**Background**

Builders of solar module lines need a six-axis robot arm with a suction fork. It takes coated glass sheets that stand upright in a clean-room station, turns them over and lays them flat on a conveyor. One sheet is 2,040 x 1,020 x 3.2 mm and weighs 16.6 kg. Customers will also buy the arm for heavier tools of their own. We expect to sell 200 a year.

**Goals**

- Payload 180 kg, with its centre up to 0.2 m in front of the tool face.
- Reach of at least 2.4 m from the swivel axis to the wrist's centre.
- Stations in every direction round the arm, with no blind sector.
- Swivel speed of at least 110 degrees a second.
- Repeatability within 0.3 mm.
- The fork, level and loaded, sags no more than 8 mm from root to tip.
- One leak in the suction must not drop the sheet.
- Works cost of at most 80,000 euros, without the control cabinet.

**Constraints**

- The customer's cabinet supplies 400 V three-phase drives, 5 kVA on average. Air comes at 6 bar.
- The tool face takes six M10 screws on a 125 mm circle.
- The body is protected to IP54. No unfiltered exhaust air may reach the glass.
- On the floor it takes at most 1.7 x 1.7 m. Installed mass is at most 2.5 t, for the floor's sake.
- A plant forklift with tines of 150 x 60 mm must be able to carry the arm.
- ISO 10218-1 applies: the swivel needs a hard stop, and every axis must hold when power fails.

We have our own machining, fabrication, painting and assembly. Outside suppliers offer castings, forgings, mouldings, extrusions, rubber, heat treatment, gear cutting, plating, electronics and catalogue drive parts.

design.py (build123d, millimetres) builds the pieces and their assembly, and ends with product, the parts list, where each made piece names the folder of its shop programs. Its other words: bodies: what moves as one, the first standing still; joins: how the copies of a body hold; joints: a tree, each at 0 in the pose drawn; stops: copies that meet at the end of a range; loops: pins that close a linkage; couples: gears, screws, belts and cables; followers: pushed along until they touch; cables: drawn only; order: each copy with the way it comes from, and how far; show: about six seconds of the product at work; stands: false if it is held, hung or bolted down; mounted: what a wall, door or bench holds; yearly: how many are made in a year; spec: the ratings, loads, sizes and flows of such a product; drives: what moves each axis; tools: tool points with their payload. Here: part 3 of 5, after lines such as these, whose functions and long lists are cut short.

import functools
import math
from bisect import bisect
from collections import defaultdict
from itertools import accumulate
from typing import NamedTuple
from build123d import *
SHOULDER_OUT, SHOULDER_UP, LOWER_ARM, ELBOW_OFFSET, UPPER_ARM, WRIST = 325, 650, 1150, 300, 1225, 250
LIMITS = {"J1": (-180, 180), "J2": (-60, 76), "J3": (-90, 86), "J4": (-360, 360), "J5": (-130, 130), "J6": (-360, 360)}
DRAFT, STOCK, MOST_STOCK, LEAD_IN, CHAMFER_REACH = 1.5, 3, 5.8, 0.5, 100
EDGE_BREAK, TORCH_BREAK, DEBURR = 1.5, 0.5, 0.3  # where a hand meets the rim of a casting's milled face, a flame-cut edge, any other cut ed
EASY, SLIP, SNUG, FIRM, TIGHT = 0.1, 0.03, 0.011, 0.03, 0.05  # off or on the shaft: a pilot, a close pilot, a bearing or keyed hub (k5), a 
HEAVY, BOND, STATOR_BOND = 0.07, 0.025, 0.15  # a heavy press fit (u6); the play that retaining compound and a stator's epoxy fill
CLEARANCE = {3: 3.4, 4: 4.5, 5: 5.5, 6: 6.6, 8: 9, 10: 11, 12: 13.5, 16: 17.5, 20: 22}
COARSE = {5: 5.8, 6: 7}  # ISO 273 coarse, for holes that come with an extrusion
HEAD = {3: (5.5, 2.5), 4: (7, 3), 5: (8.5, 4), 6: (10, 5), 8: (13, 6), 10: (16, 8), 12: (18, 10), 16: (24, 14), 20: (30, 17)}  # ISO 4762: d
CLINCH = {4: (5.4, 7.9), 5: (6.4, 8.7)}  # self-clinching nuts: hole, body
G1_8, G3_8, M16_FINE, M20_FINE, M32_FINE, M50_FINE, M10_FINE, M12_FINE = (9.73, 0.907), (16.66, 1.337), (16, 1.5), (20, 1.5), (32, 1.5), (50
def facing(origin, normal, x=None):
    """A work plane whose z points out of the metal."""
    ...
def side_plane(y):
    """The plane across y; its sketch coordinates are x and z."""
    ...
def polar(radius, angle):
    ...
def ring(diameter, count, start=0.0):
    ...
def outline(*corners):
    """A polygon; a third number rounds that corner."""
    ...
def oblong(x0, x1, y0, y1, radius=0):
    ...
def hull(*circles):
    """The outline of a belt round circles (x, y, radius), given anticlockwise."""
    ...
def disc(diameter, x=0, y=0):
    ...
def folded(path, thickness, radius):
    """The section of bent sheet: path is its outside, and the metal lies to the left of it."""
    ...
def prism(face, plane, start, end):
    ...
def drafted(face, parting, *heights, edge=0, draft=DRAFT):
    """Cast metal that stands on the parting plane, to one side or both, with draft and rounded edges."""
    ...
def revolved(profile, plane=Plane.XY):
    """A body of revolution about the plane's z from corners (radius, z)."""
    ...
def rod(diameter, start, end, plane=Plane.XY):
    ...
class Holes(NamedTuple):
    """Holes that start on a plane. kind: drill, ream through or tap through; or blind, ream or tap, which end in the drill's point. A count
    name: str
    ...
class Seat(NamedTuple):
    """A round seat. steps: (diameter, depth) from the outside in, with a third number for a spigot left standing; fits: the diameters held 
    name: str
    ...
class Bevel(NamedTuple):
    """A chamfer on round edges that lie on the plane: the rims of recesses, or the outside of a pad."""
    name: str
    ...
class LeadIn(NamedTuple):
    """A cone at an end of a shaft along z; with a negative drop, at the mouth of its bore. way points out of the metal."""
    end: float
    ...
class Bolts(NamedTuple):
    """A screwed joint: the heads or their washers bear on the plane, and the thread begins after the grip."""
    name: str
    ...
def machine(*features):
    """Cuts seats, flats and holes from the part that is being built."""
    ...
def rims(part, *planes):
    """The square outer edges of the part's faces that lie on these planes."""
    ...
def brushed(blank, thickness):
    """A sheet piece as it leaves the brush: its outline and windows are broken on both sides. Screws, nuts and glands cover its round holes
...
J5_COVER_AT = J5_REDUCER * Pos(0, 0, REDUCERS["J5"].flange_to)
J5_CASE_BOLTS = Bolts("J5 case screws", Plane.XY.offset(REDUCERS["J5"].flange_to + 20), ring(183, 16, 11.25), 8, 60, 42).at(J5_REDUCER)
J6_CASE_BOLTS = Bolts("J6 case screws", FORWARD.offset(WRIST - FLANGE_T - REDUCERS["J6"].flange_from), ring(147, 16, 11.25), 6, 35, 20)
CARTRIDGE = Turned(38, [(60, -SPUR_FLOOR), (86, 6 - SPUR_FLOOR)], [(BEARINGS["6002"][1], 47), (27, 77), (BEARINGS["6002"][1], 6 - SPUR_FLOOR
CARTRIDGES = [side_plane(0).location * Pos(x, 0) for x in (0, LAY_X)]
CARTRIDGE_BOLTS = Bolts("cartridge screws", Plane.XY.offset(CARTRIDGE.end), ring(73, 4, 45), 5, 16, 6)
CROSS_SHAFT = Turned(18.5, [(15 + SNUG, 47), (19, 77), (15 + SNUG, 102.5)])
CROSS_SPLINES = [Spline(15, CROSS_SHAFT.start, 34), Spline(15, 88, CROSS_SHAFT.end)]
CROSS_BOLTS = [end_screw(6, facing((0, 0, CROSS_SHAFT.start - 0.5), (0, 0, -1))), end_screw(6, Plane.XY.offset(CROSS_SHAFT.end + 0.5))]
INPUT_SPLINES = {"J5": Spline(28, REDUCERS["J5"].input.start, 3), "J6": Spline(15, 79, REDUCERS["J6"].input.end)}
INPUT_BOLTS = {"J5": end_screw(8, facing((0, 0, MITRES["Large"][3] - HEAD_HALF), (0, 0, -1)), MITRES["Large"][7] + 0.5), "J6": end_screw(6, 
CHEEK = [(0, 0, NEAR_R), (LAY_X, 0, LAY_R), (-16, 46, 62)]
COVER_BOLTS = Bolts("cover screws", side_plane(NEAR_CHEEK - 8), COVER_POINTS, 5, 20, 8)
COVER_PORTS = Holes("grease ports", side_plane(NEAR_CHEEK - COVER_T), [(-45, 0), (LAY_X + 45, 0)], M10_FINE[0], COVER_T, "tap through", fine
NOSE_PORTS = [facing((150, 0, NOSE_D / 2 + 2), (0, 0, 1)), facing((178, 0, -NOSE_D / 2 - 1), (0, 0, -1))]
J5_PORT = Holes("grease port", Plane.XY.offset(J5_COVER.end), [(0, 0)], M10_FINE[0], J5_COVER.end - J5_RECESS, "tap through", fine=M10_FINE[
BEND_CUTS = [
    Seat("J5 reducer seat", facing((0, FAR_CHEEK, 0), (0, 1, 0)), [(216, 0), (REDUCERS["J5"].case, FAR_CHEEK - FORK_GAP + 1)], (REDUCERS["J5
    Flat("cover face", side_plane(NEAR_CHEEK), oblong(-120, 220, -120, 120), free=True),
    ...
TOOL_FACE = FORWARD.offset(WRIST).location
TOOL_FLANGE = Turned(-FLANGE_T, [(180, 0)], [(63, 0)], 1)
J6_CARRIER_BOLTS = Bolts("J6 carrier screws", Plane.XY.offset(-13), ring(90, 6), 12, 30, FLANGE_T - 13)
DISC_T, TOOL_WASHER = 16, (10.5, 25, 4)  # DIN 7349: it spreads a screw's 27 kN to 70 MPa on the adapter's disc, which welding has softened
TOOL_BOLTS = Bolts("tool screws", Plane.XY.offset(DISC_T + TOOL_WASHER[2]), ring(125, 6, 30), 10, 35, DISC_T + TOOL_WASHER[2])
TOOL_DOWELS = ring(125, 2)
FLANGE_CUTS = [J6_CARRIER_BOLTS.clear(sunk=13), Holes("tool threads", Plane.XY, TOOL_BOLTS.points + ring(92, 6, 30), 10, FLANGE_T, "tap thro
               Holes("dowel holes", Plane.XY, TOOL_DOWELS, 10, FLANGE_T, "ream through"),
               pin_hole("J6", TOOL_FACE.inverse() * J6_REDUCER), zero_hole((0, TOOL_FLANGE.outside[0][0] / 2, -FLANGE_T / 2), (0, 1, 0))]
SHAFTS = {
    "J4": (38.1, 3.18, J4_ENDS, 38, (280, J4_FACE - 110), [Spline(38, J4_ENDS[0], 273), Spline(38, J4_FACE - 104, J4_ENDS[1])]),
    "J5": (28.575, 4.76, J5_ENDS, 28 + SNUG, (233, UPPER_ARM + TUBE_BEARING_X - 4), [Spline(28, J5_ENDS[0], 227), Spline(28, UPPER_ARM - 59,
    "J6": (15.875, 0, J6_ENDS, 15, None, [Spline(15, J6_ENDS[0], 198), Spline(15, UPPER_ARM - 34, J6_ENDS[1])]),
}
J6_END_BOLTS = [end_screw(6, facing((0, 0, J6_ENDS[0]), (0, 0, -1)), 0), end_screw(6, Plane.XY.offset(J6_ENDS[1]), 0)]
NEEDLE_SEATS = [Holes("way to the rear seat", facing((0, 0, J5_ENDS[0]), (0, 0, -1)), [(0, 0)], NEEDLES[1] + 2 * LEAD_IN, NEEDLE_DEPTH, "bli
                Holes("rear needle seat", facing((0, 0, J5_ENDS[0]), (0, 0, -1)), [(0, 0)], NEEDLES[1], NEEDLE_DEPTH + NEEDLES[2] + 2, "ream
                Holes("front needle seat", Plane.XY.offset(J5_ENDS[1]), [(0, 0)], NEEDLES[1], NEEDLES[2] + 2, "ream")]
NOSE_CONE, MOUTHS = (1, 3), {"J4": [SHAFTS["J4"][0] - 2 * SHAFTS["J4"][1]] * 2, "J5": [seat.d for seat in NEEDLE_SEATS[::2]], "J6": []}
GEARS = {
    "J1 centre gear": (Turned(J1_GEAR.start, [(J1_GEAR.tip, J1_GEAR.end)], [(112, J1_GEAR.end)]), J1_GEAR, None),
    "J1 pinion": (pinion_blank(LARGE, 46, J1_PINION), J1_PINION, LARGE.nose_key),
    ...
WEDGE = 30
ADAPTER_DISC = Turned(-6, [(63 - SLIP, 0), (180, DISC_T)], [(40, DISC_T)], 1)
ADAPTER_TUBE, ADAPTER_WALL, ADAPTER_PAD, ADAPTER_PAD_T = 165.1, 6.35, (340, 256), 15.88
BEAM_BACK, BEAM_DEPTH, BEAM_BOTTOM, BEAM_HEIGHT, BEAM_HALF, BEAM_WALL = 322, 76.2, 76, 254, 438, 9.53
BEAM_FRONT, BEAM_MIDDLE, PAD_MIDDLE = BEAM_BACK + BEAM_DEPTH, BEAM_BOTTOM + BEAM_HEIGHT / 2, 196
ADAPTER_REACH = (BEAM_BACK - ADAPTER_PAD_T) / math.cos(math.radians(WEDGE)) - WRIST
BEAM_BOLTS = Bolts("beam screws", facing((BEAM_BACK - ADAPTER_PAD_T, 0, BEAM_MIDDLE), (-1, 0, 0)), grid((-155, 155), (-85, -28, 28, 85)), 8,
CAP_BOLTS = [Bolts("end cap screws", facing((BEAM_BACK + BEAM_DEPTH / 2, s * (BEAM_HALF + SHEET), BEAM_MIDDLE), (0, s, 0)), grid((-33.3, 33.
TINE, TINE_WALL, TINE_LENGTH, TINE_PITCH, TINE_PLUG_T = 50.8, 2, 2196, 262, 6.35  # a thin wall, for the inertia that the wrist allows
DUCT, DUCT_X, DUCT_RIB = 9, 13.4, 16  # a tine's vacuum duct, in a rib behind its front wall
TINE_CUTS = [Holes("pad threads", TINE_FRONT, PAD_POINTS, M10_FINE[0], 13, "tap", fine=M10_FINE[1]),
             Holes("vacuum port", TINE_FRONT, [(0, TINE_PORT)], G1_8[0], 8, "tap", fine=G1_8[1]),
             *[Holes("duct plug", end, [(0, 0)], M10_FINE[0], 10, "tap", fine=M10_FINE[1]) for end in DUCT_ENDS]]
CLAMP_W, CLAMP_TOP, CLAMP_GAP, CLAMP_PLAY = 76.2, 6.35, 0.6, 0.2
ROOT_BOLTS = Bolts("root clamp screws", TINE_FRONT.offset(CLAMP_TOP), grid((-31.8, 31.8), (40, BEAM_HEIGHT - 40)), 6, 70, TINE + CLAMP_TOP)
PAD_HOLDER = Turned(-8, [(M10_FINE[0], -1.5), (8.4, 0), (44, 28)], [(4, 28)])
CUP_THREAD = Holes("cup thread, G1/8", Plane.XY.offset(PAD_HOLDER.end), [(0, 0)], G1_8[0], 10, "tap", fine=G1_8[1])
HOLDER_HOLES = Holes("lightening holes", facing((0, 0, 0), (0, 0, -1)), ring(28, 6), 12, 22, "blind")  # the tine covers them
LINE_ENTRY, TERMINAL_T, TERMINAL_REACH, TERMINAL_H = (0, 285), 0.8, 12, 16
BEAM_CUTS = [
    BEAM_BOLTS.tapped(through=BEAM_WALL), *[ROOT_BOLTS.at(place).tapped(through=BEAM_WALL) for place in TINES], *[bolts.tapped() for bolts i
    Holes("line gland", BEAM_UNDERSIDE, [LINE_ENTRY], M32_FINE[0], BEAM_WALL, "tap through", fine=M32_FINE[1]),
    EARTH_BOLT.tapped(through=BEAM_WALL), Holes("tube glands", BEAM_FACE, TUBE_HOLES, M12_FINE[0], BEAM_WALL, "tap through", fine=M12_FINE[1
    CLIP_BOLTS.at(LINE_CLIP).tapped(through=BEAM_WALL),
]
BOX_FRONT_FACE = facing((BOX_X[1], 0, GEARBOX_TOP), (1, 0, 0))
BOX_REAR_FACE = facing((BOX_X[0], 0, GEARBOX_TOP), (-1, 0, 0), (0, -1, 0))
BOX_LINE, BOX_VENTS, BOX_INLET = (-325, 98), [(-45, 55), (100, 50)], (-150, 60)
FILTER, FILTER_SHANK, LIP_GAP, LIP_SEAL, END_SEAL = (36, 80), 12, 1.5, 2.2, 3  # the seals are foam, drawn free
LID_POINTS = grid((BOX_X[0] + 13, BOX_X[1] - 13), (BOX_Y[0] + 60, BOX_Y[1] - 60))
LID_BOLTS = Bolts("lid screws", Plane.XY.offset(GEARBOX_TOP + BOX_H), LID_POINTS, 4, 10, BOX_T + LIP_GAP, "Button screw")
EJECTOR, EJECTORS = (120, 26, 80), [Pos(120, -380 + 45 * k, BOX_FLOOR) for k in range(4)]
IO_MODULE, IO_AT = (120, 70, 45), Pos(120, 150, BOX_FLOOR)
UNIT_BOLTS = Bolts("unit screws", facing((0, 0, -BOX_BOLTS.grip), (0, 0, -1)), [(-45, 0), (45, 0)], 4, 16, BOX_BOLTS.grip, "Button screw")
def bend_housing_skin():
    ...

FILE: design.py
@functools.cache
def bend_housing_room():
    """The fork's gap, which clears the wrist's neck at both ends of J5, the two reducers' rooms, and the room of the lay shaft's gears."""
    angle = math.radians(180 - LIMITS["J5"][1])
    edge = lambda z: (NECK_CLEAR + z * math.cos(angle)) / math.sin(angle)
    back = HEAD_D / 2 + 3
    turn = (back * math.sin(angle) - NECK_CLEAR) / math.cos(angle)
    with BuildPart() as room:
        add(prism(outline((-140, -135), (edge(135), -135), (back, -turn, 20), (back, turn, 20), (edge(135), 135), (-140, 135)), side_plane(0), -FORK_GAP, FORK_GAP))
        add(rod(REDUCERS["J5"].case - 2 * STOCK, -FAR_CHEEK - 50, -50, side_plane(0)))
        add([rod(REDUCERS["J6"].case - 2 * STOCK, NOSE_END - 37, NOSE_END + 60, FORWARD), rod(54, LAY_X, NOSE_END, FORWARD), rod(54, -70, STOCK - SPUR_FLOOR, Plane(CARTRIDGES[1]))])
    return room.part


def make_bend_housing():
    with BuildPart() as housing:
        add(bend_housing_skin())
        add(bend_housing_room(), mode=Mode.SUBTRACT)
        machine(*BEND_CUTS)
        chamfer(rims(housing.part, *[side_plane(y) for y in (NEAR_CHEEK, -FORK_GAP, FORK_GAP)], FORWARD.offset(NOSE_END)), DEBURR)
    return housing.part


# ---------------------------------------------------------------- Stand

def from_below(z):
    return facing((0, 0, z), (0, 0, -1))


PLATE_CUTS = [
    BASE_BOLTS.at(BASE).tapped(), *[ANCHOR_BOLTS.at(place).tapped() for place in ANCHORS],
    Holes("lifting eyes", Plane.XY.offset(PLATE_TOP), LIFTING_HOLES, LIFTING_THREAD, 36, "tap"),
    Holes("levelling feet", from_below(PLATE_GAP), FEET, FOOT_THREAD, 44, "tap"),
]
LIFTING_SINKS = Bevel("lifting eyes", Plane.XY.offset(PLATE_TOP), LIFTING_HOLES, LIFTING_THREAD, 1)
RISER_CUTS = [Holes("dowel holes", Plane.XY, BASE_DOWELS, 20, RISER, "ream through"), BASE_BOLTS.clear(start=30)]
FOOT_PAD_CUTS = [Holes("stud hole", Plane.XY.offset(FOOT_PAD_T), [(0, 0)], CLEARANCE[FOOT_THREAD], FOOT_PAD_T)]


def make_floor_plate():
    with BuildPart() as plate:
        with BuildSketch(Plane.XY.offset(PLATE_GAP)):
            Rectangle(PLATE_X, PLATE_Y)
        extrude(amount=PLATE)
        chamfer(plate.edges(), TORCH_BREAK)
        machine(*PLATE_CUTS, LIFTING_SINKS)
    return plate.part


def make_riser_plate():
    with BuildPart() as riser:
        with BuildSketch():
            add(oblong(BASE_REAR - 5, BASE_FRONT + 4, -BASE_HALF - 4, BASE_HALF + 4, 25))
        extrude(amount=-RISER)
        chamfer(riser.edges().group_by(Axis.Z)[-1], TORCH_BREAK)
        machine(*RISER_CUTS)
    return riser.part

def make_foot_pad():
    with BuildPart() as pad:
        with BuildSketch():
            RectangleRounded(FOOT_PAD, FOOT_PAD, 4)
        extrude(amount=FOOT_PAD_T)
        machine(*FOOT_PAD_CUTS)
    return pad.part


ANCHOR_PATH = [(-ANCHOR_TOE, ANCHOR_COLLAR), (0, ANCHOR_COLLAR), (0, ANCHOR_H)]


def make_anchor_bracket():
    with BuildPart() as bracket:
        extrude(Plane.YZ * folded(ANCHOR_PATH, ANCHOR_T, ANCHOR_R), ANCHOR_W / 2, both=True)
        with BuildSketch(ANCHOR_BOLTS.plane):
            with Locations(ANCHOR_BOLTS.points):
                SlotOverall(20, CLEARANCE[ANCHOR_BOLTS.d], rotation=90)  # room for levelling
        extrude(amount=-ANCHOR_T, mode=Mode.SUBTRACT)
        machine(Holes("anchor", Plane.XY.offset(ANCHOR_COLLAR + ANCHOR_T), [(0, -ANCHOR_HOLE)], CLEARANCE[16], ANCHOR_T))
    return bracket.part


def make_anchor_gusset():
    floor, clip = ANCHOR_COLLAR + ANCHOR_T, ANCHOR_R + 1
    with BuildPart() as gusset:
        with BuildSketch(Plane.YZ):
            add(outline((-GUSSET_TOE, floor), (-ANCHOR_T - clip, floor), (-ANCHOR_T, floor + clip), (-ANCHOR_T, GUSSET_TOP), (-ANCHOR_T - GUSSET_TIP, GUSSET_TOP), (-GUSSET_TOE, floor + GUSSET_TIP)))
        extrude(amount=ANCHOR_T / 2, both=True)
    return gusset.part


def make_datum_post():
    with BuildPart() as post:
        with BuildSketch():
            Circle(DATUM_D / 2)
        extrude(amount=DATUM_H)
    return post.part


# ---------------------------------------------------------------- Sheet metal

CONNECTOR_BOLT = Bolts("connector screws", Plane.XY.offset(CONNECTOR_T + 5), CONNECTOR_HOLES, 4, 10, 5, "Button screw", False)
BATTERY_PLACE = Pos(*BATTERY_AT, HATCH_BACK) * Rot(180, 0, 0)
BATTERY_BOLTS = Bolts("battery screws", Plane.XY.offset(BATTERY_LUG), [(-55, 0), (55, 0)], 4, 8, BATTERY_LUG, "Button screw", False)
STANDOFF_D = 4.2
CONNECTOR_TAPS = [*[CONNECTOR_BOLT.at(place).tapped(through=CONNECTOR_T) for place in CONNECTOR_PLACES],
                  Holes("air inlet, G3/8", Plane.XY.offset(CONNECTOR_T), [AIR_INLET], G3_8[0], CONNECTOR_T, "tap through", fine=G3_8[1]),
                  HATCH_BOLTS.tapped(through=CONNECTOR_T), Holes("earth stud", Plane.XY.offset(CONNECTOR_T), [EARTH_AT], EARTH_STUD[0], CONNECTOR_T)]
HATCH_TAPS = [Holes("standoffs", HATCH_FACE, [(BOARD_AT[0] + x, BOARD_AT[1] + y) for x, y in BOARD_HOLES], STANDOFF_D, CONNECTOR_T), BATTERY_BOLTS.at(BATTERY_PLACE).tapped(through=CONNECTOR_T)]


def connector_plate_blank():
    with BuildPart() as plate:
        with BuildSketch():
            RectangleRounded(*CONNECTOR_PLATE, 10)
            with Locations(CONNECTOR_PLACES):
                RectangleRounded(*CONNECTOR_CUT_OUT, 2, mode=Mode.SUBTRACT)
            with Locations((HATCH_X, 0)):
                RectangleRounded(*HATCH_OPENING, 6, mode=Mode.SUBTRACT)
        extrude(amount=CONNECTOR_T)
        machine(CONNECTOR_BOLTS.clear().within(REAR_FACE.location), *CONNECTOR_TAPS)
    return plate.part


def make_connector_plate():
    return brushed(connector_plate_blank(), CONNECTOR_T)


def make_battery_hatch():
    with BuildPart() as hatch:
        with BuildSketch(Plane((HATCH_X, 0, HATCH_BACK))):
            RectangleRounded(*HATCH, 10)
        extrude(amount=CONNECTOR_T)
        machine(HATCH_BOLTS.clear(), *HATCH_TAPS)
    return hatch.part


def make_hatch_gasket():
    with BuildPart() as gasket:
        with BuildSketch(Plane((HATCH_X, 0, CONNECTOR_T))):
            RectangleRounded(*HATCH, 10)
            RectangleRounded(*HATCH_OPENING, 6, mode=Mode.SUBTRACT)
        extrude(amount=GASKET_T)
        machine(HATCH_BOLTS.clear())
    return gasket.part


def make_bottom_cover():
    with BuildPart() as cover:
        with BuildSketch(Plane.XY.offset(BOTTOM_SEAT)):
            add([disc(BOTTOM_D), oblong(*BOTTOM_NECK), oblong(*BOTTOM_BOX, 12)])
        extrude(amount=-SHEET)
        machine(BOTTOM_BOLTS.clear(), HARNESS_BOLTS.at(HARNESS_CLAMP_AT).clear())
    return cover.part


DOG_OUTLINE = [(0, 0, DOG_HUB), (DOG_NOSE[0], 0, DOG_NOSE[1])]
DOG_SEAT = Seat("pivot", Plane.XY.offset(DOG_T), [(DOG_BORE + 6, 0), (DOG_BORE, DOG_T + 0.3)], (DOG_BORE,), 1)


def make_stop_dog():
    with BuildPart() as dog:
        with BuildSketch():
            add(hull(*DOG_OUTLINE))
        extrude(amount=DOG_T)
        machine(DOG_SEAT)
    return dog.part


def make_battery_board():
    with BuildPart() as board:
        with BuildSketch():
            Rectangle(*BOARD_SIZE)
            with Locations(BOARD_HOLES):
                Circle(1.6, mode=Mode.SUBTRACT)
        extrude(amount=BOARD_T)
    return board.part


SHIELD_PATH = [(SHIELD_Y - SHIELD_FOOT, DECK), (SHIELD_Y, DECK), (SHIELD_Y, DECK + SHIELD_OUTLINE[3][1])]


def motor_shield_blank():
    with BuildPart() as shield:
        add(prism(folded(SHIELD_PATH, SHEET, SHEET_R), Plane.YZ, SHIELD_OUTLINE[4][0], SHIELD_OUTLINE[1][0]))
        add(prism(outline(*SHIELD_OUTLINE).moved(Pos(0, DECK)), side_plane(0), 0, 200), mode=Mode.INTERSECT)
        machine(SHIELD_BOLTS.clear(), SPLITTER_BOLTS.at(LOWER_SPLITTER).clear(), TRUNK_BOLTS.at(TRUNK_CLAMP_AT).clear())
    return shield.part


def make_motor_shield():
    return brushed(motor_shield_blank(), SHEET)


RAIL_NUTS = [CLAMP_BOLTS.at(place).clinched(SHEET) for place in CLAMPS]
TOP_TAPS = [CLAMP_BOLTS.at(TOP_CLAMP).tapped(through=TOP_T)]
RAIL_HALF, RAIL_FRONT, RAIL_LIP = 50, 62, 28
RAIL_PATH = [(RAIL_X + RAIL_FRONT, RAIL_FACE - RAIL_LIP), (RAIL_X + RAIL_FRONT, RAIL_FACE), (RAIL_X - RAIL_HALF, RAIL_FACE)]
TOP_PATH = [(TOP_FACE, 0), (TOP_FACE, TOP_RAMP[0]), (-GUARD_HALF - SHEET, TOP_RAMP[1]), (-GUARD_HALF - SHEET, TOP_END)]
GUARD_PATH = [(GUARD_REAR + GUARD_LIP, GUARD_HALF), (GUARD_REAR, GUARD_HALF), (GUARD_REAR, -GUARD_HALF - SHEET), (GEARBOX_REAR, -GUARD_HALF - SHEET)]
GUARD_NUTS = [bolts.clinched(SHEET) for bolts in (STAY_BOLTS, TOP_BOLTS)]


def harness_rail_blank():
    with BuildPart() as rail:
        add(prism(folded(RAIL_PATH, SHEET, SHEET_R), Plane.XY, *RAIL_ENDS))
        machine(RAIL_BOLTS.clear(), *RAIL_NUTS)
    return rail.part


def make_harness_rail():
    return brushed(harness_rail_blank(), SHEET)


def make_harness_bracket():
    with BuildPart() as bracket:
        extrude(Plane.YZ * folded(TOP_PATH, TOP_T, TOP_R), 200, both=True)
        add(prism(outline(*TOP_OUTLINE), side_plane(0), 0, 300), mode=Mode.INTERSECT)
        machine(TOP_BOLTS.clear(), *TOP_TAPS)
    return bracket.part


RIM_PATH = [(RIM_FACE, RIM_OUTLINE[4][1]), (RIM_FACE, RIM_PAD), (TRAY_WALL - TRAY_HALF, RIM_PAD)]
RIM_TAPS = [CLAMP_BOLTS.at(RIM_CLAMP).tapped(through=RIM_T)]


def make_conduit_bracket():
    with BuildPart() as bracket:
        extrude(Plane.YZ * folded(RIM_PATH, RIM_T, RIM_R), 300)
        add(prism(outline(*RIM_OUTLINE), side_plane(0), 0, 300), mode=Mode.INTERSECT)
        machine(RIM_BOLTS.clear(), *RIM_TAPS)
    return bracket.part


def motor_guard_blank():
    with BuildPart() as guard:
        add(prism(folded(GUARD_PATH, SHEET, SHEET_R), Plane.XY, GUARD_Z[0], GUARD_Z[-1]))
        add(prism(outline(*GUARD_OUTLINE), side_plane(0), -200, 200), mode=Mode.INTERSECT)
        add([prism(oblong(*window), side_plane(0), 0, 200) for window in (*GUARD_WINDOWS, GUARD_ENTRY)], mode=Mode.SUBTRACT)
        machine(GUARD_BOLTS[0].clear(), SPLITTER_BOLTS.at(UPPER_SPLITTER).clear(), *GUARD_NUTS)
    return guard.part


def make_motor_guard():
    return brushed(motor_guard_blank(), SHEET)


def guard_stay_blank():
    """The guard's far side"""
    with BuildPart() as stay:
        with BuildSketch(side_plane(GUARD_HALF)):
            add(outline(*GUARD_OUTLINE))
            add([oblong(*window) for window in GUARD_WINDOWS], mode=Mode.SUBTRACT)
        extrude(amount=-SHEET)
        machine(GUARD_BOLTS[1].clear(), STAY_BOLTS.clear())
    return stay.part


def make_guard_stay():
    return brushed(guard_stay_blank(), SHEET)


GLAND_HOLE = M32_FINE[0] + 0.5
BOX_FLOOR_CUTS = [BOX_BOLTS.clear(), *[UNIT_BOLTS.at(place).clear() for place in (*EJECTORS, IO_AT)]]
BOX_TAPS = [LID_BOLTS.clinched(BOX_T)]
BOX_RIM, LID_TOP = GEARBOX_TOP + BOX_H - BOX_T - LIP_GAP, GEARBOX_TOP + BOX_H
BOX_ENDS = (BOX_Y[0] + BOX_T + BOX_R, BOX_Y[1] - BOX_T - BOX_R)
BOX_PATH = [(BOX_X[0] + BOX_LIP, BOX_RIM), (BOX_X[0], BOX_RIM), (BOX_X[0], GEARBOX_TOP), (BOX_X[1], GEARBOX_TOP), (BOX_X[1], BOX_RIM), (BOX_X[1] - BOX_LIP, BOX_RIM)]
LID_PATH = [(BOX_Y[1], GEARBOX_TOP), (BOX_Y[1], LID_TOP), (BOX_Y[0], LID_TOP), (BOX_Y[0], GEARBOX_TOP)]


def equipment_box_blank():
    with BuildPart() as box:
        add(prism(folded(BOX_PATH, BOX_T, BOX_R), side_plane(0), -BOX_ENDS[1], -BOX_ENDS[0]))
        machine(*BOX_FLOOR_CUTS, *BOX_TAPS, Holes("line", BOX_FRONT_FACE, [BOX_LINE], GLAND_HOLE, BOX_T), Holes("inlet", BOX_REAR_FACE, [BOX_INLET], GLAND_HOLE, BOX_T),
                Holes("exhausts", BOX_FRONT_FACE, BOX_VENTS, M16_FINE[0] + 0.5, BOX_T))
    return box.part


def make_equipment_box():
    return brushed(equipment_box_blank(), BOX_T)


def make_mounting_plate():
    with BuildPart() as plate:
        with BuildSketch(Plane.XY.offset(BOX_FLOOR)):
            add(oblong(*BOX_PLATE))
        extrude(amount=-BOX_PLATE_T)
        machine(*BOX_FLOOR_CUTS)
    return plate.part


def box_lid_blank():
    with BuildPart() as lid:
        add(prism(folded(LID_PATH, BOX_T, BOX_R), Plane.YZ, *BOX_X))
        machine(LID_BOLTS.clear())
    return lid.part


def make_box_lid():
    return brushed(box_lid_blank(), BOX_T)


# ---------------------------------------------------------------- Motors

def front_shield_blank(m):
    (_, bearing, width), (shaft, seal, seal_width), start = BEARINGS[m.front_bearing], SEALS[m.seal], -m.front - SPIGOT
    return Turned(start, [(m.stator - EASY, -m.front), (m.corner, 0), (m.pilot - EASY, MOTOR_PILOT)],
                  [(bearing, start + width), (bearing - 8, start + width + 2), (shaft + 6, MOTOR_PILOT - seal_width), (seal, MOTOR_PILOT)])


def front_shield_cuts(m):
    return [motor_screws(m)[0].clear(sunk=m.front - 13), motor_mount(m, Location()).clear()]


def motor_front_shield(m):
    with BuildPart() as shield:
        add(front_shield_blank(m).solid())
        Box(m.square, m.square, 4 * m.front, mode=Mode.INTERSECT)
        machine(*front_shield_cuts(m))
    return shield.part


def frame_section(m):
    return outline(*[(x, y, FRAME_EDGE) for x, y in m.section])


def frame_bore(m):
    """The stator's seat, and the rear shield's."""
    return Turned(m.frame_end, [(m.square, -m.front)], [(m.stator, m.frame_end + SPIGOT + 2), (m.stator - BORE_STOCK, m.stack_top - m.stack), (m.stator, -m.front)])


def frame_taps(m):
    return [screws.tapped() for screws in motor_screws(m)[:2]]


def motor_frame(m):
    bore = frame_bore(m)
    with BuildPart() as frame:
        add(prism(frame_section(m), Plane.XY, m.frame_end, -m.front))
        add(revolved([(0, bore.start), *bore.side(bore.inside, -1), (0, bore.end)]), mode=Mode.SUBTRACT)
        machine(*frame_taps(m))
    return frame.part


def rear_shield_blank(m):
    (_, bearing, width), end = BEARINGS[m.rear_bearing], m.frame_end + SPIGOT
    return Turned(m.rear_end, [(math.ceil(2 * math.hypot(*m.section[0])) + 2, m.frame_end), (m.stator - EASY, end)], [(m.brake_pilot, end - width - WAVE_WASHER), (bearing, end)])


def rear_shield_cuts(m):
    ties, brake = motor_screws(m)[1:3]
    return [ties.clear(start=LID + m.case), brake.tapped(through=m.rear + SPIGOT),
            Holes("way for the winding's leads", from_below(m.rear_end), [polar(m.brake / 2 + 5, -LEAD_ANGLE)], 9, m.rear + SPIGOT)]


def motor_rear_shield(m):
    with BuildPart() as shield:
        add(rear_shield_blank(m).solid())
        add(prism(frame_section(m), Plane.XY, m.rear_end, 0), mode=Mode.INTERSECT)
        machine(*rear_shield_cuts(m))
    return shield.part


def motor_brake_case(m):
    with BuildPart() as case:
        with BuildSketch(Plane.XY.offset(m.case_end)):
            add(frame_section(m))
            Circle(m.stator / 2, mode=Mode.SUBTRACT)
            with Locations(m.ties):
                Circle(COARSE[m.tie] / 2, mode=Mode.SUBTRACT)
        extrude(amount=m.case)
    return case.part


def plug_place(m, plug, turn=0):
    return from_below(m.case_end - LID).location * Pos(m.plugs[plug], -SOCKET_ROW * m.square) * Rot(0, 0, turn)


def lid_cuts(m):
    return [motor_screws(m)[1].clear(depth=LID),
            *[Holes(plug.lower(), Plane(plug_place(m, plug)), [(0, 0)], SOCKETS[plug][0][0], LID, "tap through", fine=SOCKETS[plug][0][1]) for plug in m.plugs]]


def motor_lid(m):
    with BuildPart() as lid:
        add(prism(frame_section(m), Plane.XY, m.case_end - LID, m.case_end))
        machine(*lid_cuts(m))
    return lid.part


def shaft_blank(m):
    front, rear = BEARINGS[m.front_bearing], BEARINGS[m.rear_bearing]
    return Turned(m.brake_end + ENCODER_DISC[1] + 0.5, [
        (ENCODER_BORE - SNUG, m.brake_end + ENCODER_DISC[2]), (m.brake_bore + SNUG, m.frame_end + SPIGOT - rear[2] - 1), (rear[0] + SNUG, m.frame_end + SPIGOT),
        (rear[0] + 6, m.stack_top - m.stack - 2), (m.rotor_bore + TIGHT, m.stack_top), (m.rotor_bore + 5, m.stack_top + 6), (front[0] + 6, -m.front - SPIGOT),
        (front[0] + SNUG, 8), (m.nose + SNUG, m.nose_length)])


def motor_shaft(m):
    with BuildPart() as shaft:
        add(shaft_blank(m).solid())
        machine(m.nose_key.seat(), m.brake_key.seat(), disc_screw(m).tapped(), pinion_screw(m).tapped())
    return shaft.part


def make_large_front_shield():
    return motor_front_shield(LARGE)


def make_small_front_shield():
    return motor_front_shield(SMALL)


def make_large_motor_frame():
    return motor_frame(LARGE)


def make_small_motor_frame():
    return motor_frame(SMALL)


def make_large_rear_shield():
    return motor_rear_shield(LARGE)


def make_small_rear_shield():
    return motor_rear_shield(SMALL)


def make_large_brake_case():
    return motor_brake_case(LARGE)


def make_small_brake_case():
    return motor_brake_case(SMALL)


def make_large_motor_lid():
    return motor_lid(LARGE)


def make_small_motor_lid():
    return motor_lid(SMALL)


def make_large_motor_shaft():
    return motor_shaft(LARGE)


def make_small_motor_shaft():
    return motor_shaft(SMALL)


# ---------------------------------------------------------------- Gears and shafts

def keyed_span(blank, key):
    """Where the bore for the key or spline begins and ends."""
    k = [abs(d - key.bore) < 0.1 for d, _ in blank.inside].index(True)
    return blank.inside[k - 1][1] if k else blank.start, blank.inside[k][1]


def spur_gear(name, *cuts):
    blank, teeth, key = GEARS[name]
    with BuildPart() as gear:
        add(blank.solid())
        add(teeth.gaps(), mode=Mode.SUBTRACT, clean=False)
        if key:
            add(key.way(*keyed_span(blank, key)), mode=Mode.SUBTRACT, clean=False)
        machine(*cuts)
    return gear.part


def make_j1_centre_gear():
    return spur_gear("J1 centre gear", J1_GEAR_BOLTS.clear())


def make_j1_pinion():
    return spur_gear("J1 pinion")


def make_j4_gear():
    return spur_gear("J4 gear")


def make_j5_gear():
    return spur_gear("J5 gear")


def make_j6_gear():
    return spur_gear("J6 gear")


def make_j4_pinion():
    return spur_gear("J4 pinion")


def make_j5_pinion():
    return spur_gear("J5 pinion")


def make_j6_pinion():
    return spur_gear("J6 pinion")


def make_wrist_spur_gear():
    return spur_gear("Wrist spur gear")


def drive_shaft_blank(joint):
    stock, wall, (start, end), ground, raw, _ = SHAFTS[joint]
    return Turned(start, [(ground, raw[0]), (stock, raw[1]), (ground, end)] if raw else [(ground, end)], [(stock - 2 * wall, end)] if wall else (), 0)


SHAFT_HOLES = {"J4": [], "J5": NEEDLE_SEATS, "J6": [bolts.tapped() for bolts in J6_END_BOLTS]}


def shaft_lead_ins(joint):
    ends, ground = list(zip(SHAFTS[joint][2], (-1, 1))), SHAFTS[joint][3]
    return [*[LeadIn(*end, ground, *NOSE_CONE) for end in ends], *[LeadIn(*end, d, -LEAD_IN, LEAD_IN) for end, d in zip(ends, MOUTHS[joint])]]


def drive_shaft(joint):
    return turned_piece(drive_shaft_blank(joint), *SHAFT_HOLES[joint], *shaft_lead_ins(joint), *[seat for spline in SHAFTS[joint][5] for seat in spline.seats()])


def make_j4_drive_tube():
    return drive_shaft("J4")


def make_j5_drive_tube():
    return drive_shaft("J5")


def make_j6_drive_shaft():
    return drive_shaft("J6")


def turned_piece(blank, *cuts):
    with BuildPart() as piece:
        add(blank.solid())
        machine(*cuts)
    return piece.part


CARTRIDGE_CUTS = [CARTRIDGE_BOLTS.clear()]
J5_COVER_CUTS = [Seat("recess", from_below(0), [(REDUCERS["J5"].case + 1, J5_RECESS)]), J5_CASE_BOLTS.clear(sunk=10, depth=20).within(J5_COVER_AT)]
BOSS_CAP_CUTS = [Seat("recess", BOSS_CAP_PORT.plane, [(90, 0)]), BOSS_CAP_BOLTS.clear(sunk=BOSS_CAP.end - BOSS_CAP_BOLTS.grip).within(BOSS_END.location), BOSS_CAP_PORT]
DISC_CUTS = [TOOL_BOLTS.clear(start=TOOL_WASHER[2]), Holes("dowel hole", Plane.XY.offset(ADAPTER_DISC.end), TOOL_DOWELS[:1], 10, ADAPTER_DISC.end, "ream through")]


def make_cross_shaft():
    return turned_piece(CROSS_SHAFT, *[bolts.tapped() for bolts in CROSS_BOLTS], *[seat for spline in CROSS_SPLINES for seat in spline.seats()])


def make_gear_spacer():
    return turned_piece(GEAR_SPACER)


def make_bearing_cartridge():
    return turned_piece(CARTRIDGE, *CARTRIDGE_CUTS)


def make_cable_tube():
    return turned_piece(CABLE_TUBE)


def make_guide_foot():
    return turned_piece(GUIDE_FOOT, *GUIDE_CUTS)


def make_guide_tube():
    with BuildPart() as tube:
        with BuildSketch(Plane.XY.offset(GUIDE_FLANGE)):
            Circle(GUIDE_D / 2)
            Circle(GUIDE_D / 2 - GUIDE_WALL, mode=Mode.SUBTRACT)
        extrude(amount=GUIDE_TOP - GUIDE_FLANGE)
    return tube.part


def make_j4_bulkhead():
    return turned_piece(J4_BULKHEAD)


def make_boss_cap():
    return turned_piece(BOSS_CAP, *BOSS_CAP_CUTS)


def make_wrist_plug():
    return turned_piece(WRIST_PLUG, PLUG_RECESS, PLUG_PORT)


def make_j5_cover():
    return turned_piece(J5_COVER, *J5_COVER_CUTS, J5_PORT)


def make_tool_flange():
    return turned_piece(TOOL_FLANGE, *FLANGE_CUTS)


def make_motor_plate():
    with BuildPart() as plate:
        add(prism(oblong(*MOTOR_PLATE), ROLL_AXIS, MOTOR_FACE, GEARBOX_REAR))
        machine(*MOTOR_PLATE_CUTS)
    return plate.part


COVER_EDGE = 5
COVER_CUTS = [COVER_BOLTS.clear(sunk=COVER_T - COVER_BOLTS.grip), COVER_PORTS]


def make_wrist_cover():
    with BuildPart() as cover:
        add(prism(hull(*CHEEK), side_plane(NEAR_CHEEK), 0, COVER_T))
        fillet(cover.faces().sort_by(Axis.Y)[0].edges(), COVER_EDGE)
        machine(*COVER_CUTS)
    return cover.part


# ---------------------------------------------------------------- Balancer

@functools.cache
def balancer_post_skin():
    parting, thick = side_plane(POST_PARTING), POST_BACK + STOCK - POST_PARTING
    with BuildPart() as skin:
        add(drafted(outline(*POST_OUTLINE), parting, 1 - thick, edge=3))
        add(drafted(hull((*POST_PIN, POST_R), (POST_PIN[0] - 4, 575, 24)), parting, POST_PARTING - POST_FACE + STOCK, -thick, edge=3))
    return skin.part

def make_balancer_post():
    with BuildPart() as post:
        add(balancer_post_skin())
        machine(*POST_CUTS, POST_HOLES, *POST_BEVELS)
        chamfer(rims(post.part, side_plane(POST_PARTING), *[side_plane(BALANCER_Y + s * (EYE_W / 2 + EYE_PLAY)) for s in (1, -1)]), DEBURR)
    return post.part


def make_post_pin():
    return turned_piece(PINS["Post pin"], PIN_BOLTS["Post pin"].tapped())


def make_ear_pin():
    return turned_piece(PINS["Ear pin"], PIN_BOLTS["Ear pin"].tapped())


# ---------------------------------------------------------------- Fork

def make_adapter_disc():
    return turned_piece(ADAPTER_DISC, *DISC_CUTS)


def make_adapter_tube():
    with BuildPart() as tube:
        with BuildSketch(Plane.XY.offset(ADAPTER_DISC.end)):
            Circle(ADAPTER_TUBE / 2)
            Circle(ADAPTER_TUBE / 2 - ADAPTER_WALL, mode=Mode.SUBTRACT)
        extrude(amount=2 * ADAPTER_REACH)
        split(bisect_by=Plane(Pos(0, 0, ADAPTER_REACH) * Rot(WEDGE, 0, 0)), keep=Keep.BOTTOM)
    return tube.part


ADAPTER_PAD_CUTS = [BEAM_BOLTS.clear()]


def adapter_pad_blank():
    back = BEAM_BACK - ADAPTER_PAD_T
    with BuildPart() as pad:
        with BuildSketch(Plane.YZ.offset(back)):
            with Locations((0, PAD_MIDDLE)):
                RectangleRounded(*ADAPTER_PAD, 15)
            with Locations((0, back * math.tan(math.radians(WEDGE)) + 4.5)):
                SlotOverall(176, 146, rotation=90, mode=Mode.SUBTRACT)  # the way to the tool screws
        extrude(amount=ADAPTER_PAD_T)
        machine(*ADAPTER_PAD_CUTS)
    return pad.part


def make_adapter_pad():
    return brushed(adapter_pad_blank(), ADAPTER_PAD_T)


def make_crossbeam():
    with BuildPart() as beam:
        with BuildSketch(Plane.XZ):
            with Locations((BEAM_BACK + BEAM_DEPTH / 2, BEAM_MIDDLE)):
                Rectangle(BEAM_DEPTH, BEAM_HEIGHT)
                Rectangle(BEAM_DEPTH - 2 * BEAM_WALL, BEAM_HEIGHT - 2 * BEAM_WALL, mode=Mode.SUBTRACT)
        extrude(amount=BEAM_HALF, both=True)
        machine(*BEAM_CUTS)
    return beam.part


def make_beam_cap():
    with BuildPart() as cap:
        with BuildSketch():
            RectangleRounded(BEAM_DEPTH, BEAM_HEIGHT, 2)
            with Locations(CAP_BOLTS[0].points):
                Circle(CLEARANCE[CAP_BOLTS[0].d] / 2, mode=Mode.SUBTRACT)
        extrude(amount=-SHEET)
    return cap.part


def tine_hollow(play=0.0):
    """The tine's inside, round the duct's rib."""
    wall, rib = TINE / 2 - TINE_WALL - play, DUCT_RIB / 2 + play
    return outline(*[(x, y, 1) for x, y in ((-wall, -wall), (wall, -wall), (wall, -rib))], (DUCT_X - rib, -rib, rib - 0.5), (DUCT_X - rib, rib, rib - 0.5),
                   *[(x, y, 1) for x, y in ((wall, rib), (wall, wall), (-wall, wall))])


def make_tine():
    """An extrusion. Its duct and ten pads hold 0.2 litres, which the ejector draws down in half a second."""
    with BuildPart() as tine:
        with BuildSketch():
            Rectangle(TINE, TINE)
            add([tine_hollow(), disc(DUCT, DUCT_X)], mode=Mode.SUBTRACT)
        extrude(amount=TINE_LENGTH)
        machine(*TINE_CUTS)
    return tine.part


def make_tine_plug():
    with BuildPart() as plug:
        with BuildSketch():
            add(tine_hollow(0.2))
        extrude(amount=TINE_PLUG_T)
    return plug.part


CLAMP_SECTION = [(CLAMP_GAP - TINE / 2, -CLAMP_W / 2), (TINE / 2 + CLAMP_TOP, -CLAMP_W / 2), (TINE / 2 + CLAMP_TOP, CLAMP_W / 2), (CLAMP_GAP - TINE / 2, CLAMP_W / 2),
                 (CLAMP_GAP - TINE / 2, TINE / 2 + CLAMP_PLAY), (TINE / 2, TINE / 2 + CLAMP_PLAY), (TINE / 2, -TINE / 2 - CLAMP_PLAY), (CLAMP_GAP - TINE / 2, -TINE / 2 - CLAMP_PLAY)]


def make_root_clamp():
    """Its legs stop short of the crossbeam, so that the screws squeeze the tine."""
    with BuildPart() as clamp:
        with BuildSketch():
            Polygon(*CLAMP_SECTION, align=None)
        extrude(amount=BEAM_HEIGHT)
        machine(ROOT_BOLTS.clear())
    return clamp.part


def make_pad_holder():
    return turned_piece(PAD_HOLDER, CUP_THREAD, HOLDER_HOLES)


# ---------------------------------------------------------------- Bought parts

def hexagon(across_flats, start, end):
    return prism(outline(*ring(across_flats / math.cos(math.pi / 6), 6)), Plane.XY, start, end)


def make_screw(head, d, length):
    shank = [(0, -length), (d / 2 - 0.1 * min(d, 6), -length), (d / 2, 0.1 * min(d, 6) - length), (d / 2, 0)]
    with BuildPart() as screw:
        if head == "Button screw":  # ISO 7380
            high, key = 0.55 * d, 0.625 * d
            add(revolved([*shank, (0.95 * d, 0), (0.95 * d, 0.1 * d), (0.52 * d, high), (0, high)]))
        else:  # ISO 4762
            high, (across, key) = d, HEAD[d]
            add(revolved([*shank, (across / 2, 0), (across / 2, 0.9 * d), (across / 2 - 0.1 * d, d), (0, d)]))
        add(hexagon(key, 0.45 * high, high), mode=Mode.SUBTRACT)
    return screw.part


def make_dowel(d, length):
    return turned_piece(Turned(0, [(d, length)], chamfer=min(d / 10, 1.5)))


def make_diamond_pin(d, length, seat):
    """It is bonded in its seat. Above that it bears only along x, and so spares the distance to the round dowel or the pilot."""
    lands = outline((d / 2, d / 6), (0, 0.36 * d), (-d / 2, d / 6), (-d / 2, -d / 6), (0, -0.36 * d), (d / 2, -d / 6))
    with BuildPart() as pin:
        add(Turned(0, [(d - BOND, length)], chamfer=min(d / 10, 1.5)).solid())
        add(prism(oblong(-d, d, -d, d) - lands, Plane.XY, seat - 0.5, length), mode=Mode.SUBTRACT)
    return pin.part


def make_ring(bore, outside, width):
    """A washer or a shim."""
    return turned_piece(Turned(0, [(outside, width)], [(bore, width)], 0))


def make_wave_washer(m):
    """It presses on the rear bearing's outer ring, and takes up the lengths of frame, shields and shaft."""
    outside = BEARINGS[m.rear_bearing][1]
    return make_ring(outside - 8, outside - 0.5, WAVE_WASHER)


def make_needle_cup():
    bore, outside, width = NEEDLES
    return turned_piece(Turned(0, [(outside + FIRM + SNUG, width)], [(bore + 1, 2), (outside - 2, width - 2), (bore + 1, width)], 0.3))


def make_needle_cage():
    bore, outside, width = NEEDLES
    return turned_piece(Turned(2.05, [(outside - 2.05, width - 2.05)], [(bore, width - 2.05)], 0))


def make_thrust_ring(with_cage):
    """z = 0 lies on the small mitre gear."""
    bore, outside, width = THRUST
    start, end = (0, width - 1.05) if with_cage else (width - 1, width)
    return turned_piece(Turned(start, [(outside, end)], [(bore + 0.1, end)], 0))


def make_end_seal():
    """Foam on the box's edge, with a leg that is stuck inside it. y = 0 is the edge."""
    lining = [(x + BOX_T * (k in (1, 2)) - BOX_T * (k in (3, 4)), z + BOX_T * (1 if k in (2, 3) else -1)) for k, (x, z) in enumerate(BOX_PATH)]
    with BuildPart() as seal:
        add([prism(folded(BOX_PATH, BOX_T, BOX_R), side_plane(0), -END_SEAL, 0), prism(folded(lining, BOX_R, 0), side_plane(0), -END_SEAL, 10)])
    return seal.part


def make_lip_seal():
    """Foam along a lip of the box; the origin is the lip's middle, on the line of the lid's screws."""
    with BuildPart() as seal:
        with BuildSketch():
            Rectangle(16, BOX_ENDS[1] - BOX_ENDS[0] + 2)
            with Locations([(0, y - sum(BOX_ENDS) / 2) for _, y in LID_POINTS[:2]]):
                Circle(CLEARANCE[LID_BOLTS.d] / 2, mode=Mode.SUBTRACT)
        extrude(amount=LIP_SEAL)
    return seal.part


def make_exhaust_filter():
    """It lies inside the box, and its outlet points to -z through the wall."""
    return turned_piece(Turned(-FILTER_SHANK, [(M16_FINE[0], 0), FILTER], [(9, 0), (0, FILTER[1])]))


def make_harness_clamp():
    """Its halves close on the cables, in rubber liners."""
    with BuildPart() as clamp:
        add(make_block(HARNESS_CLAMP, HARNESS_BOLTS.tapped()))
        add([rod(d, -HARNESS_CLAMP[0], HARNESS_CLAMP[0], facing((0, y, HARNESS_ROWS[row] - BOTTOM_SEAT), (1, 0, 0))) for d, (_, y), row in TRUNKS.values()], mode=Mode.SUBTRACT)
    return clamp.part


def make_trunk_clamp():
    """Its halves close on the cables, in rubber liners."""
    _, width, height = TRUNK_CLAMP
    with BuildPart() as clamp:
        add(make_block(TRUNK_CLAMP, TRUNK_BOLTS.tapped()))
        add([rod(d, -width, width, facing((x, 0, height / 2), (0, 1, 0))) for (d, _, _), x in zip(TRUNKS.values(), TRUNK_WAYS)], mode=Mode.SUBTRACT)
    return clamp.part


def make_splitter(*ports):
    with BuildPart() as splitter:
        add(make_block(SPLITTER, SPLITTER_BOLTS.tapped(), 8))
        machine(*ports)
    return splitter.part


def make_conduit_elbow():
    """Its thread points to -z, and its swivelling socket grips the conduit's end."""
    mitre = Plane(Pos(0, 0, FITTING_RISE) * Rot(0, FITTING_TURN / 2, 0))
    stem = Turned(-12, [(M50_FINE[0], 0), (FITTING_D, FITTING_LENGTH)], [(CONDUIT - 5, 4), (CONDUIT, FITTING_LENGTH)]).solid()
    mouth = FITTING_MOUTH * Turned(-FITTING_RISE, [(FITTING_D, FITTING_LENGTH - 16), (FITTING_D + 6, FITTING_LENGTH)], [(CONDUIT, FITTING_LENGTH)]).solid()
    with BuildPart() as elbow:
        add([stem.split(mitre, Keep.BOTTOM), mouth.split(mitre, Keep.TOP)])
    return elbow.part


def make_harness_seal():
    """Its bead, drawn free, is squeezed into the guide tube, and so it carries the cables round with the turret. z = 0 is the tube's mouth."""
    bore = GUIDE_D - 2 * GUIDE_WALL
    with BuildPart() as seal:
        add(Turned(-16, [(bore + 1, -12), (bore + 2 * SEAL_BEAD, -5), (bore + 1, 0), (GUIDE_D + 3, 6)], chamfer=1).solid())
        add([rod(d, -20, 20, Plane((x, y, 0))) for d, (x, y), _ in TRUNKS.values()], mode=Mode.SUBTRACT)
    return seal.part


def make_clinch_nut(d):
    return turned_piece(Turned(-0.9, [(CLINCH[d][0], 0), (CLINCH[d][1], 2)], [(d, 2)], 0))


def make_ring_terminal():
    """Its barrel stands square to the ring."""
    with BuildPart() as terminal:
        add([prism(hull((0, 0, 6), (TERMINAL_REACH, 0, 4)), Plane.XY, 0, TERMINAL_T), rod(8, 0, TERMINAL_H, Plane((TERMINAL_REACH, 0, 0)))])
        add(rod(6.4, 0, TERMINAL_T), mode=Mode.SUBTRACT)
    return terminal.part


def balancer_eye(way):
    """An eye about y at the origin, with its neck toward way along x."""
    neck = prism(oblong(*sorted((0, way * (BALANCER_ENDS[0] + 4))), -BALANCER_ROD / 2 - 4, BALANCER_ROD / 2 + 4), side_plane(0), -EYE_W / 2, EYE_W / 2)
    return (rod(2 * EYE_R, -EYE_W / 2, EYE_W / 2, side_plane(0)) + neck) - rod(PIN_JOURNAL + 0.03, -EYE_W, EYE_W, side_plane(0))


def make_balancer_cylinder():
    (start, end), (bore, rear, front) = BALANCER_ENDS, BALANCER_BORE
    with BuildPart() as cylinder:
        add([balancer_eye(1), FORWARD * Turned(start, [(BALANCER_D, end)], [(0, rear), (bore, front), (BALANCER_ROD + 0.1, end)], 3).solid()])
    return cylinder.part


def make_balancer_rod():
    with BuildPart() as piston:
        add([balancer_eye(-1), FORWARD * Turned(PISTON[0], [(BALANCER_BORE[0] - 0.1, PISTON[1]), (BALANCER_ROD, -BALANCER_ENDS[0])]).solid()])
    return piston.part


def make_key(key):
    with BuildPart() as piece:
        extrude(key.shape, key.height)
    return piece.part


def make_nut(d, across, height):
    with BuildPart() as nut:
        add(hexagon(across, 0, height))
        Cylinder(d / 2, 2 * d, mode=Mode.SUBTRACT)
    return nut.part


def make_bearing_ring(number, inner):
    bore, outside, width = BEARINGS[number]
    race = bore + 0.32 * (outside - bore)
    balls = lambda play: [(race + 2 * play, width / 3 - play), (race + 2 + 2 * play, 2 * width / 3 + play), (race + 2 * play, width)]
    return turned_piece(Turned(0, balls(0), [(bore, width)], 0.3) if inner else Turned(0, [(outside, width)], balls(0.05), 0.3))


def make_seal(size):
    bore, outside, width = SEALS[size]
    r, room = bore / 2, (outside - bore) / 2
    with BuildPart() as seal:
        add(revolved([(r + a * room, b * width) for a, b in ((0.2, 0), (0.93, 0), (1, 0.1), (1, 1), (0.74, 1), (0.74, 0.3), (0.3, 0.3), (0.3, 0.95), (0.2, 0.95), (-0.03, 0.72), (0.2, 0.3))]))
    return seal.part


# The screws that hold each reducer, in the reducer's own frame: carrier, case
REDUCER_BOLTS = {
    "J1": (J1_CARRIER_BOLTS.tapped().within(J1_REDUCER), J1_CASE_BOLTS.clear().within(J1_REDUCER)),
    "J2": (J2_CARRIER_BOLTS.tapped().within(J2_REDUCER), J2_CASE_BOLTS.tapped().within(facing((0, WALL_NEAR, 0), (0, -1, 0)).location)),
    "J3": (J3_CARRIER_BOLTS.clear(sunk=17).within(Pos(0, 0, LOWER_ARM) * J3_REDUCER), J3_CASE_BOLTS.tapped(through=28).within(J3_REDUCER)),
    "J4": (J4_CARRIER_BOLTS.clear(sunk=16).within(J4_REDUCER), J4_CASE_BOLTS.clear().within(Pos(UPPER_ARM, 0, ELBOW_OFFSET) * J4_REDUCER)),
    "J5": (J5_CARRIER_BOLTS.clear(sunk=16).within(J5_REDUCER), J5_CASE_BOLTS.clear(start=20).within(J5_REDUCER)),
    "J6": (J6_CARRIER_BOLTS.at(TOOL_FACE).tapped().within(J6_REDUCER), J6_CASE_BOLTS.clear().within(J6_REDUCER)),
}
INPUT_TAPS = {"J1": J1_GEAR_BOLTS.tapped().within(J1_REDUCER), **{joint: bolts.tapped() for joint, bolts in INPUT_BOLTS.items()}}
# The ways by which grease passes through the gears, from a room's inlet to its outlet
CARRIER_WAYS = {"J1": [Holes("grease way", from_below(0), [polar(J1_WAY_R, -J1_WAY_TURN)], J1_WAY_D, REDUCERS["J1"].length)],
                "J2": [Holes("grease way", J2_PORT.offset(-J2_CARRIER_BOLTS.grip), [(0, 0)], 6, REDUCERS["J2"].length).within(J2_REDUCER)],
                "J5": [Holes("grease ways", from_below(-PILOT_HEIGHT), ring(72, 3), 6, REDUCERS["J5"].length + PILOT_HEIGHT)]}
CASE_WAYS = {"J4": [Holes("grease way", plane.offset(-18), [(0, 0)], 6, 10).within(Pos(UPPER_ARM, 0, ELBOW_OFFSET) * J4_REDUCER) for plane in J4_PORTS],
             "J6": [Holes("grease way", NOSE_PORTS[1].offset(-18), [(0, 0)], 6, 10).within(J6_REDUCER)]}


def bearing_rib(diameter, middle, play=0.0):
    return rod(diameter + 6 + 2 * play, middle - 8 - play, middle + 8 + play)


def make_reducer_case(joint):
    r = REDUCERS[joint]
    steps = [(r.case - EASY, r.flange_from), (r.flange, r.flange_to), (r.case - EASY, r.length)]
    with BuildPart() as case:
        add(Turned(r.lead, steps[r.lead == r.flange_from:], [(r.carrier + 0.1, r.length)], 1).solid())
        add(bearing_rib(r.carrier, r.length / 2, 0.05), mode=Mode.SUBTRACT)
        if joint == "J2":  # its end plate lets the grease through
            add(rod(r.case - 6, r.length, r.length + END_PLATE))
            machine(Holes("grease ways", Plane.XY.offset(r.length + END_PLATE), ring(200, 2), 20, END_PLATE))
        machine(REDUCER_BOLTS[joint][1], *CASE_WAYS.get(joint, ()))
    return case.part


def make_reducer_carrier(joint):
    r = REDUCERS[joint]
    sleeve, end = max(d for d, _ in r.input.outside), r.length - 2
    bore = {"J1": [(100, 19), (sleeve + 0.1, end)], "J4": [(32, 9), (sleeve + 0.1, end)], "J5": [(48, 7), (sleeve + 0.1, end)], "J3": [(0, 29), (sleeve + 0.1, end)],
            "J6": [(0, 11), (sleeve + 0.1, end)], "J2": [(sleeve + 0.1, end)]}[joint]
    with BuildPart() as carrier:
        add([Turned(-PILOT_HEIGHT, [(r.pilot - EASY, 0), (r.carrier, end)]).solid(), bearing_rib(r.carrier, r.length / 2)])
        add([rod(d, z0, z1) for (d, z1), z0 in zip(bore, [-PILOT_HEIGHT, bore[0][1]]) if d], mode=Mode.SUBTRACT)
        add(bearing_rib(sleeve, r.length / 2, 0.05), mode=Mode.SUBTRACT)
        machine(REDUCER_BOLTS[joint][0], *CARRIER_WAYS.get(joint, ()))
        if joint in OUTPUT_PINS:
            machine(pin_hole(joint))
    return carrier.part


def make_reducer_input(joint):
    r = REDUCERS[joint]
    sleeve = max(d for d, _ in r.input.outside)
    with BuildPart() as shaft:
        add([r.input.solid(), bearing_rib(sleeve, r.length / 2).cut(rod(sleeve - 4, -100, 200))])
        if joint in INPUT_TAPS:
            machine(INPUT_TAPS[joint])
        else:
            key = SHAFTS["J4"][5][1] if joint == "J4" else LARGE.nose_key
            add(key.way(*keyed_span(r.input, key)), mode=Mode.SUBTRACT)
        if joint in INPUT_SPLINES:
            machine(*INPUT_SPLINES[joint].seats())
    return shaft.part


def make_mitre_gear(size):
    """The apex is at the origin, and the hub lies toward +z."""
    module, count, face, web, hub_end, hub, shaft, wall = MITRES[size]
    spline = Spline(shaft)
    bores = Turned(web, [(hub, hub_end)], [*[(16, web + wall)] * bool(wall), (spline.bore, hub_end - spline.width / 2), (shaft + 0.5, hub_end)], 0)
    r, lean = module * count / 2, math.sqrt(0.5)
    toe, tooth = 1 - face * lean / r, Teeth(module, count / lean, 0, 0, 0.1 * module)
    on_cone = lambda h, f=1.0: ((r + h * lean) * f, (r - h * lean) * f)
    flank = []
    for h in (-1.25, -0.6, 0, 0.55, 1.1):
        radius = r / lean + h * module
        flank.append((h * module, radius * math.radians(180 / tooth.count - tooth.half_angle(radius))))
    corners = [*[(h, -s) for h, s in flank], *flank[::-1]]
    gap = Solid.make_loft([Wire.make_polygon([(on_cone(h, f)[0], s * f, on_cone(h, f)[1]) for h, s in corners]) for f in (toe - 0.05, 1.05)], ruled=True)
    heel, nose = on_cone(-2 * module), on_cone(-1.7 * module, toe)
    with BuildPart() as gear:
        add(revolved([(min(nose[0], 0.6 * r) - 0.5, web), nose, on_cone(module, toe), on_cone(module), heel, (hub / 2, heel[1]), (hub / 2, hub_end), *bores.side(bores.inside, -1)[::-1]]))
        add([gap.moved(Rot(0, 0, 360 * (k + 0.5) / count)) for k in range(count)], mode=Mode.SUBTRACT, clean=False)
        add(spline.way(web + wall, hub_end), mode=Mode.SUBTRACT, clean=False)
    return gear.part


def make_stator(m):
    top, bottom, bore = m.stack_top, m.stack_top - m.stack, m.rotor + 2 * AIR_GAP
    return turned_piece(Turned(bottom - m.winding, [(m.stator - 10, bottom), (m.stator - STATOR_BOND, top), (m.stator - 10, top + m.winding)],
                               [(bore + 4, bottom), (bore, top), (bore + 4, top + m.winding)], 1))


def make_rotor(m, *windows):
    return turned_piece(Turned(m.stack_top - m.stack, [(m.rotor, m.stack_top)], [(m.rotor_bore, m.stack_top)]), *windows)


def make_brake_body(m):
    """Its spigot centres it in the rear shield, and its recess centres the encoder."""
    (brake, encoder), (start, end) = motor_screws(m)[2:], m.brake_hub
    return turned_piece(Turned(m.brake_end, [(m.brake, m.rear_end), (m.brake_pilot - SLIP, m.rear_end + 3)],
                               [(ENCODER_PILOT, m.brake_end + 2.5), (m.brake_bore + 9, start - 0.05), (m.brake - 26, end + 0.05), (m.brake_bore + 9, m.rear_end + 3)]),
                        brake.clear(), encoder.tapped())


def make_brake_disc(m):
    start, end = m.brake_hub
    with BuildPart() as rotor:
        add(Turned(start, [(m.brake - 26.1, end)], [(m.brake_bore, end)]).solid())
        add(m.brake_key.way(start, end), mode=Mode.SUBTRACT)
    return rotor.part


def make_encoder_body():
    """z = 0 lies on the brake, and the encoder stands toward -z."""
    screws, (back, _, front) = Holes("screws", from_below(-ENCODER_LENGTH), ring(ENCODER - 10, 2), CLEARANCE[3], ENCODER_LENGTH), ENCODER_DISC
    return turned_piece(Turned(-ENCODER_LENGTH, [(ENCODER, 0), (ENCODER_PILOT - SLIP, 2)], [(10, back - 0.05), (38.1, front + 0.05), (30, 2)]), screws)


def make_encoder_disc():
    back, floor, front = ENCODER_DISC
    return turned_piece(Turned(back, [(38, front)], [(CLEARANCE[4], floor), (ENCODER_BORE, front)], 0.3))


def make_plug(name):
    """An angled socket, screwed into the motor's lid, with its lead's plug on it toward +x."""
    (thread, _), body, height, reach = SOCKETS[name]
    barrel = Turned(3 - body / 2, [(body - 4, 0.3 * reach), (body, 0.55 * reach), (body - 3, 0.85 * reach), (body - 9, reach)])
    with BuildPart() as plug:
        add([Turned(-LID, [(thread, 0), (body - 2, 4), (body - 10, height)]).solid(), facing((0, 0, height), (1, 0, 0)) * barrel.solid()])
    return plug.part


def make_block(size, taps, edge=3):
    """The housing of a bought unit, standing on z = 0."""
    with BuildPart() as block:
        with BuildSketch():
            RectangleRounded(size[0], size[1], edge)
        extrude(amount=size[2])
        machine(taps)
    return block.part


def make_battery():
    with BuildPart() as battery:
        add([prism(oblong(-BATTERY[0] / 2, BATTERY[0] / 2, -BATTERY[1] / 2, BATTERY[1] / 2, 3), Plane.XY, 0, BATTERY[2]),
             prism(hull(*[(x, y, 7) for x, y in BATTERY_BOLTS.points]), Plane.XY, 0, BATTERY_LUG)])
        machine(BATTERY_BOLTS.clear())
    return battery.part


def make_connector():
    centred = lambda size, less, radius: oblong(less - size[0] / 2, size[0] / 2 - less, less - size[1] / 2, size[1] / 2 - less, radius)
    with BuildPart() as connector:
        add(prism(centred(CONNECTOR_FLANGE, 0, 3), Plane.XY, CONNECTOR_T, CONNECTOR_T + 5))
        add(prism(centred(CONNECTOR_BODY, 0, 5), Plane.XY, CONNECTOR_T, 32))
        add(prism(centred(CONNECTOR_CUT_OUT, 0.5, 3), Plane.XY, -10, CONNECTOR_T))
        add(prism(centred(CONNECTOR_CUT_OUT, 0.5, 3), Plane.XY, 18, 32), mode=Mode.SUBTRACT)
        machine(CONNECTOR_BOLT.clear())
    return connector.part


def make_fitting(thread, shank, across, height, bore, ways=((0, 0),)):
    """A fitting or gland: its thread points to -z."""
    with BuildPart() as fitting:
        add([rod(thread, -shank, 0), hexagon(across, 0, height / 3), rod(across - 1, 0, height)])
        if bore:
            add([rod(bore, -shank, height, Plane((x, y, 0))) for x, y in ways], mode=Mode.SUBTRACT)
    return fitting.part


def make_grease_plug():
    with BuildPart() as plug:
        add(rod(M10_FINE[0], -8, 0))
        add(hexagon(5, -4, 0), mode=Mode.SUBTRACT)
    return plug.part


def make_core_plug():
    return turned_piece(Turned(-8, [(CORE_HOLE + 0.09, 0)], [(0, -6), (CORE_HOLE - 4, 0)]))


def make_buffer():
    return turned_piece(Turned(-12, [(8, 0), BUFFER]))


def make_levelling_foot():
    with BuildPart() as foot:
        add(revolved([(0, 0), (FOOT_D / 2, 0), (FOOT_D / 2, 6), (16, 20), (16, 24), (FOOT_THREAD / 2, 24), (FOOT_THREAD / 2, FOOT_STUD), (0, FOOT_STUD)]))
        add(hexagon(27, 24, 36))
    return foot.part


def make_anchor_bolt():
    """What stands above the floor: the stud, and the collar on which the bracket lies."""
    with BuildPart() as anchor:
        add([rod(16, 0, ANCHOR_STUD), rod(40, 0, ANCHOR_COLLAR)])
    return anchor.part


def make_standoff():
    return turned_piece(Turned(0, [(STANDOFF_D, STANDOFF)], [(3, STANDOFF)], 0))
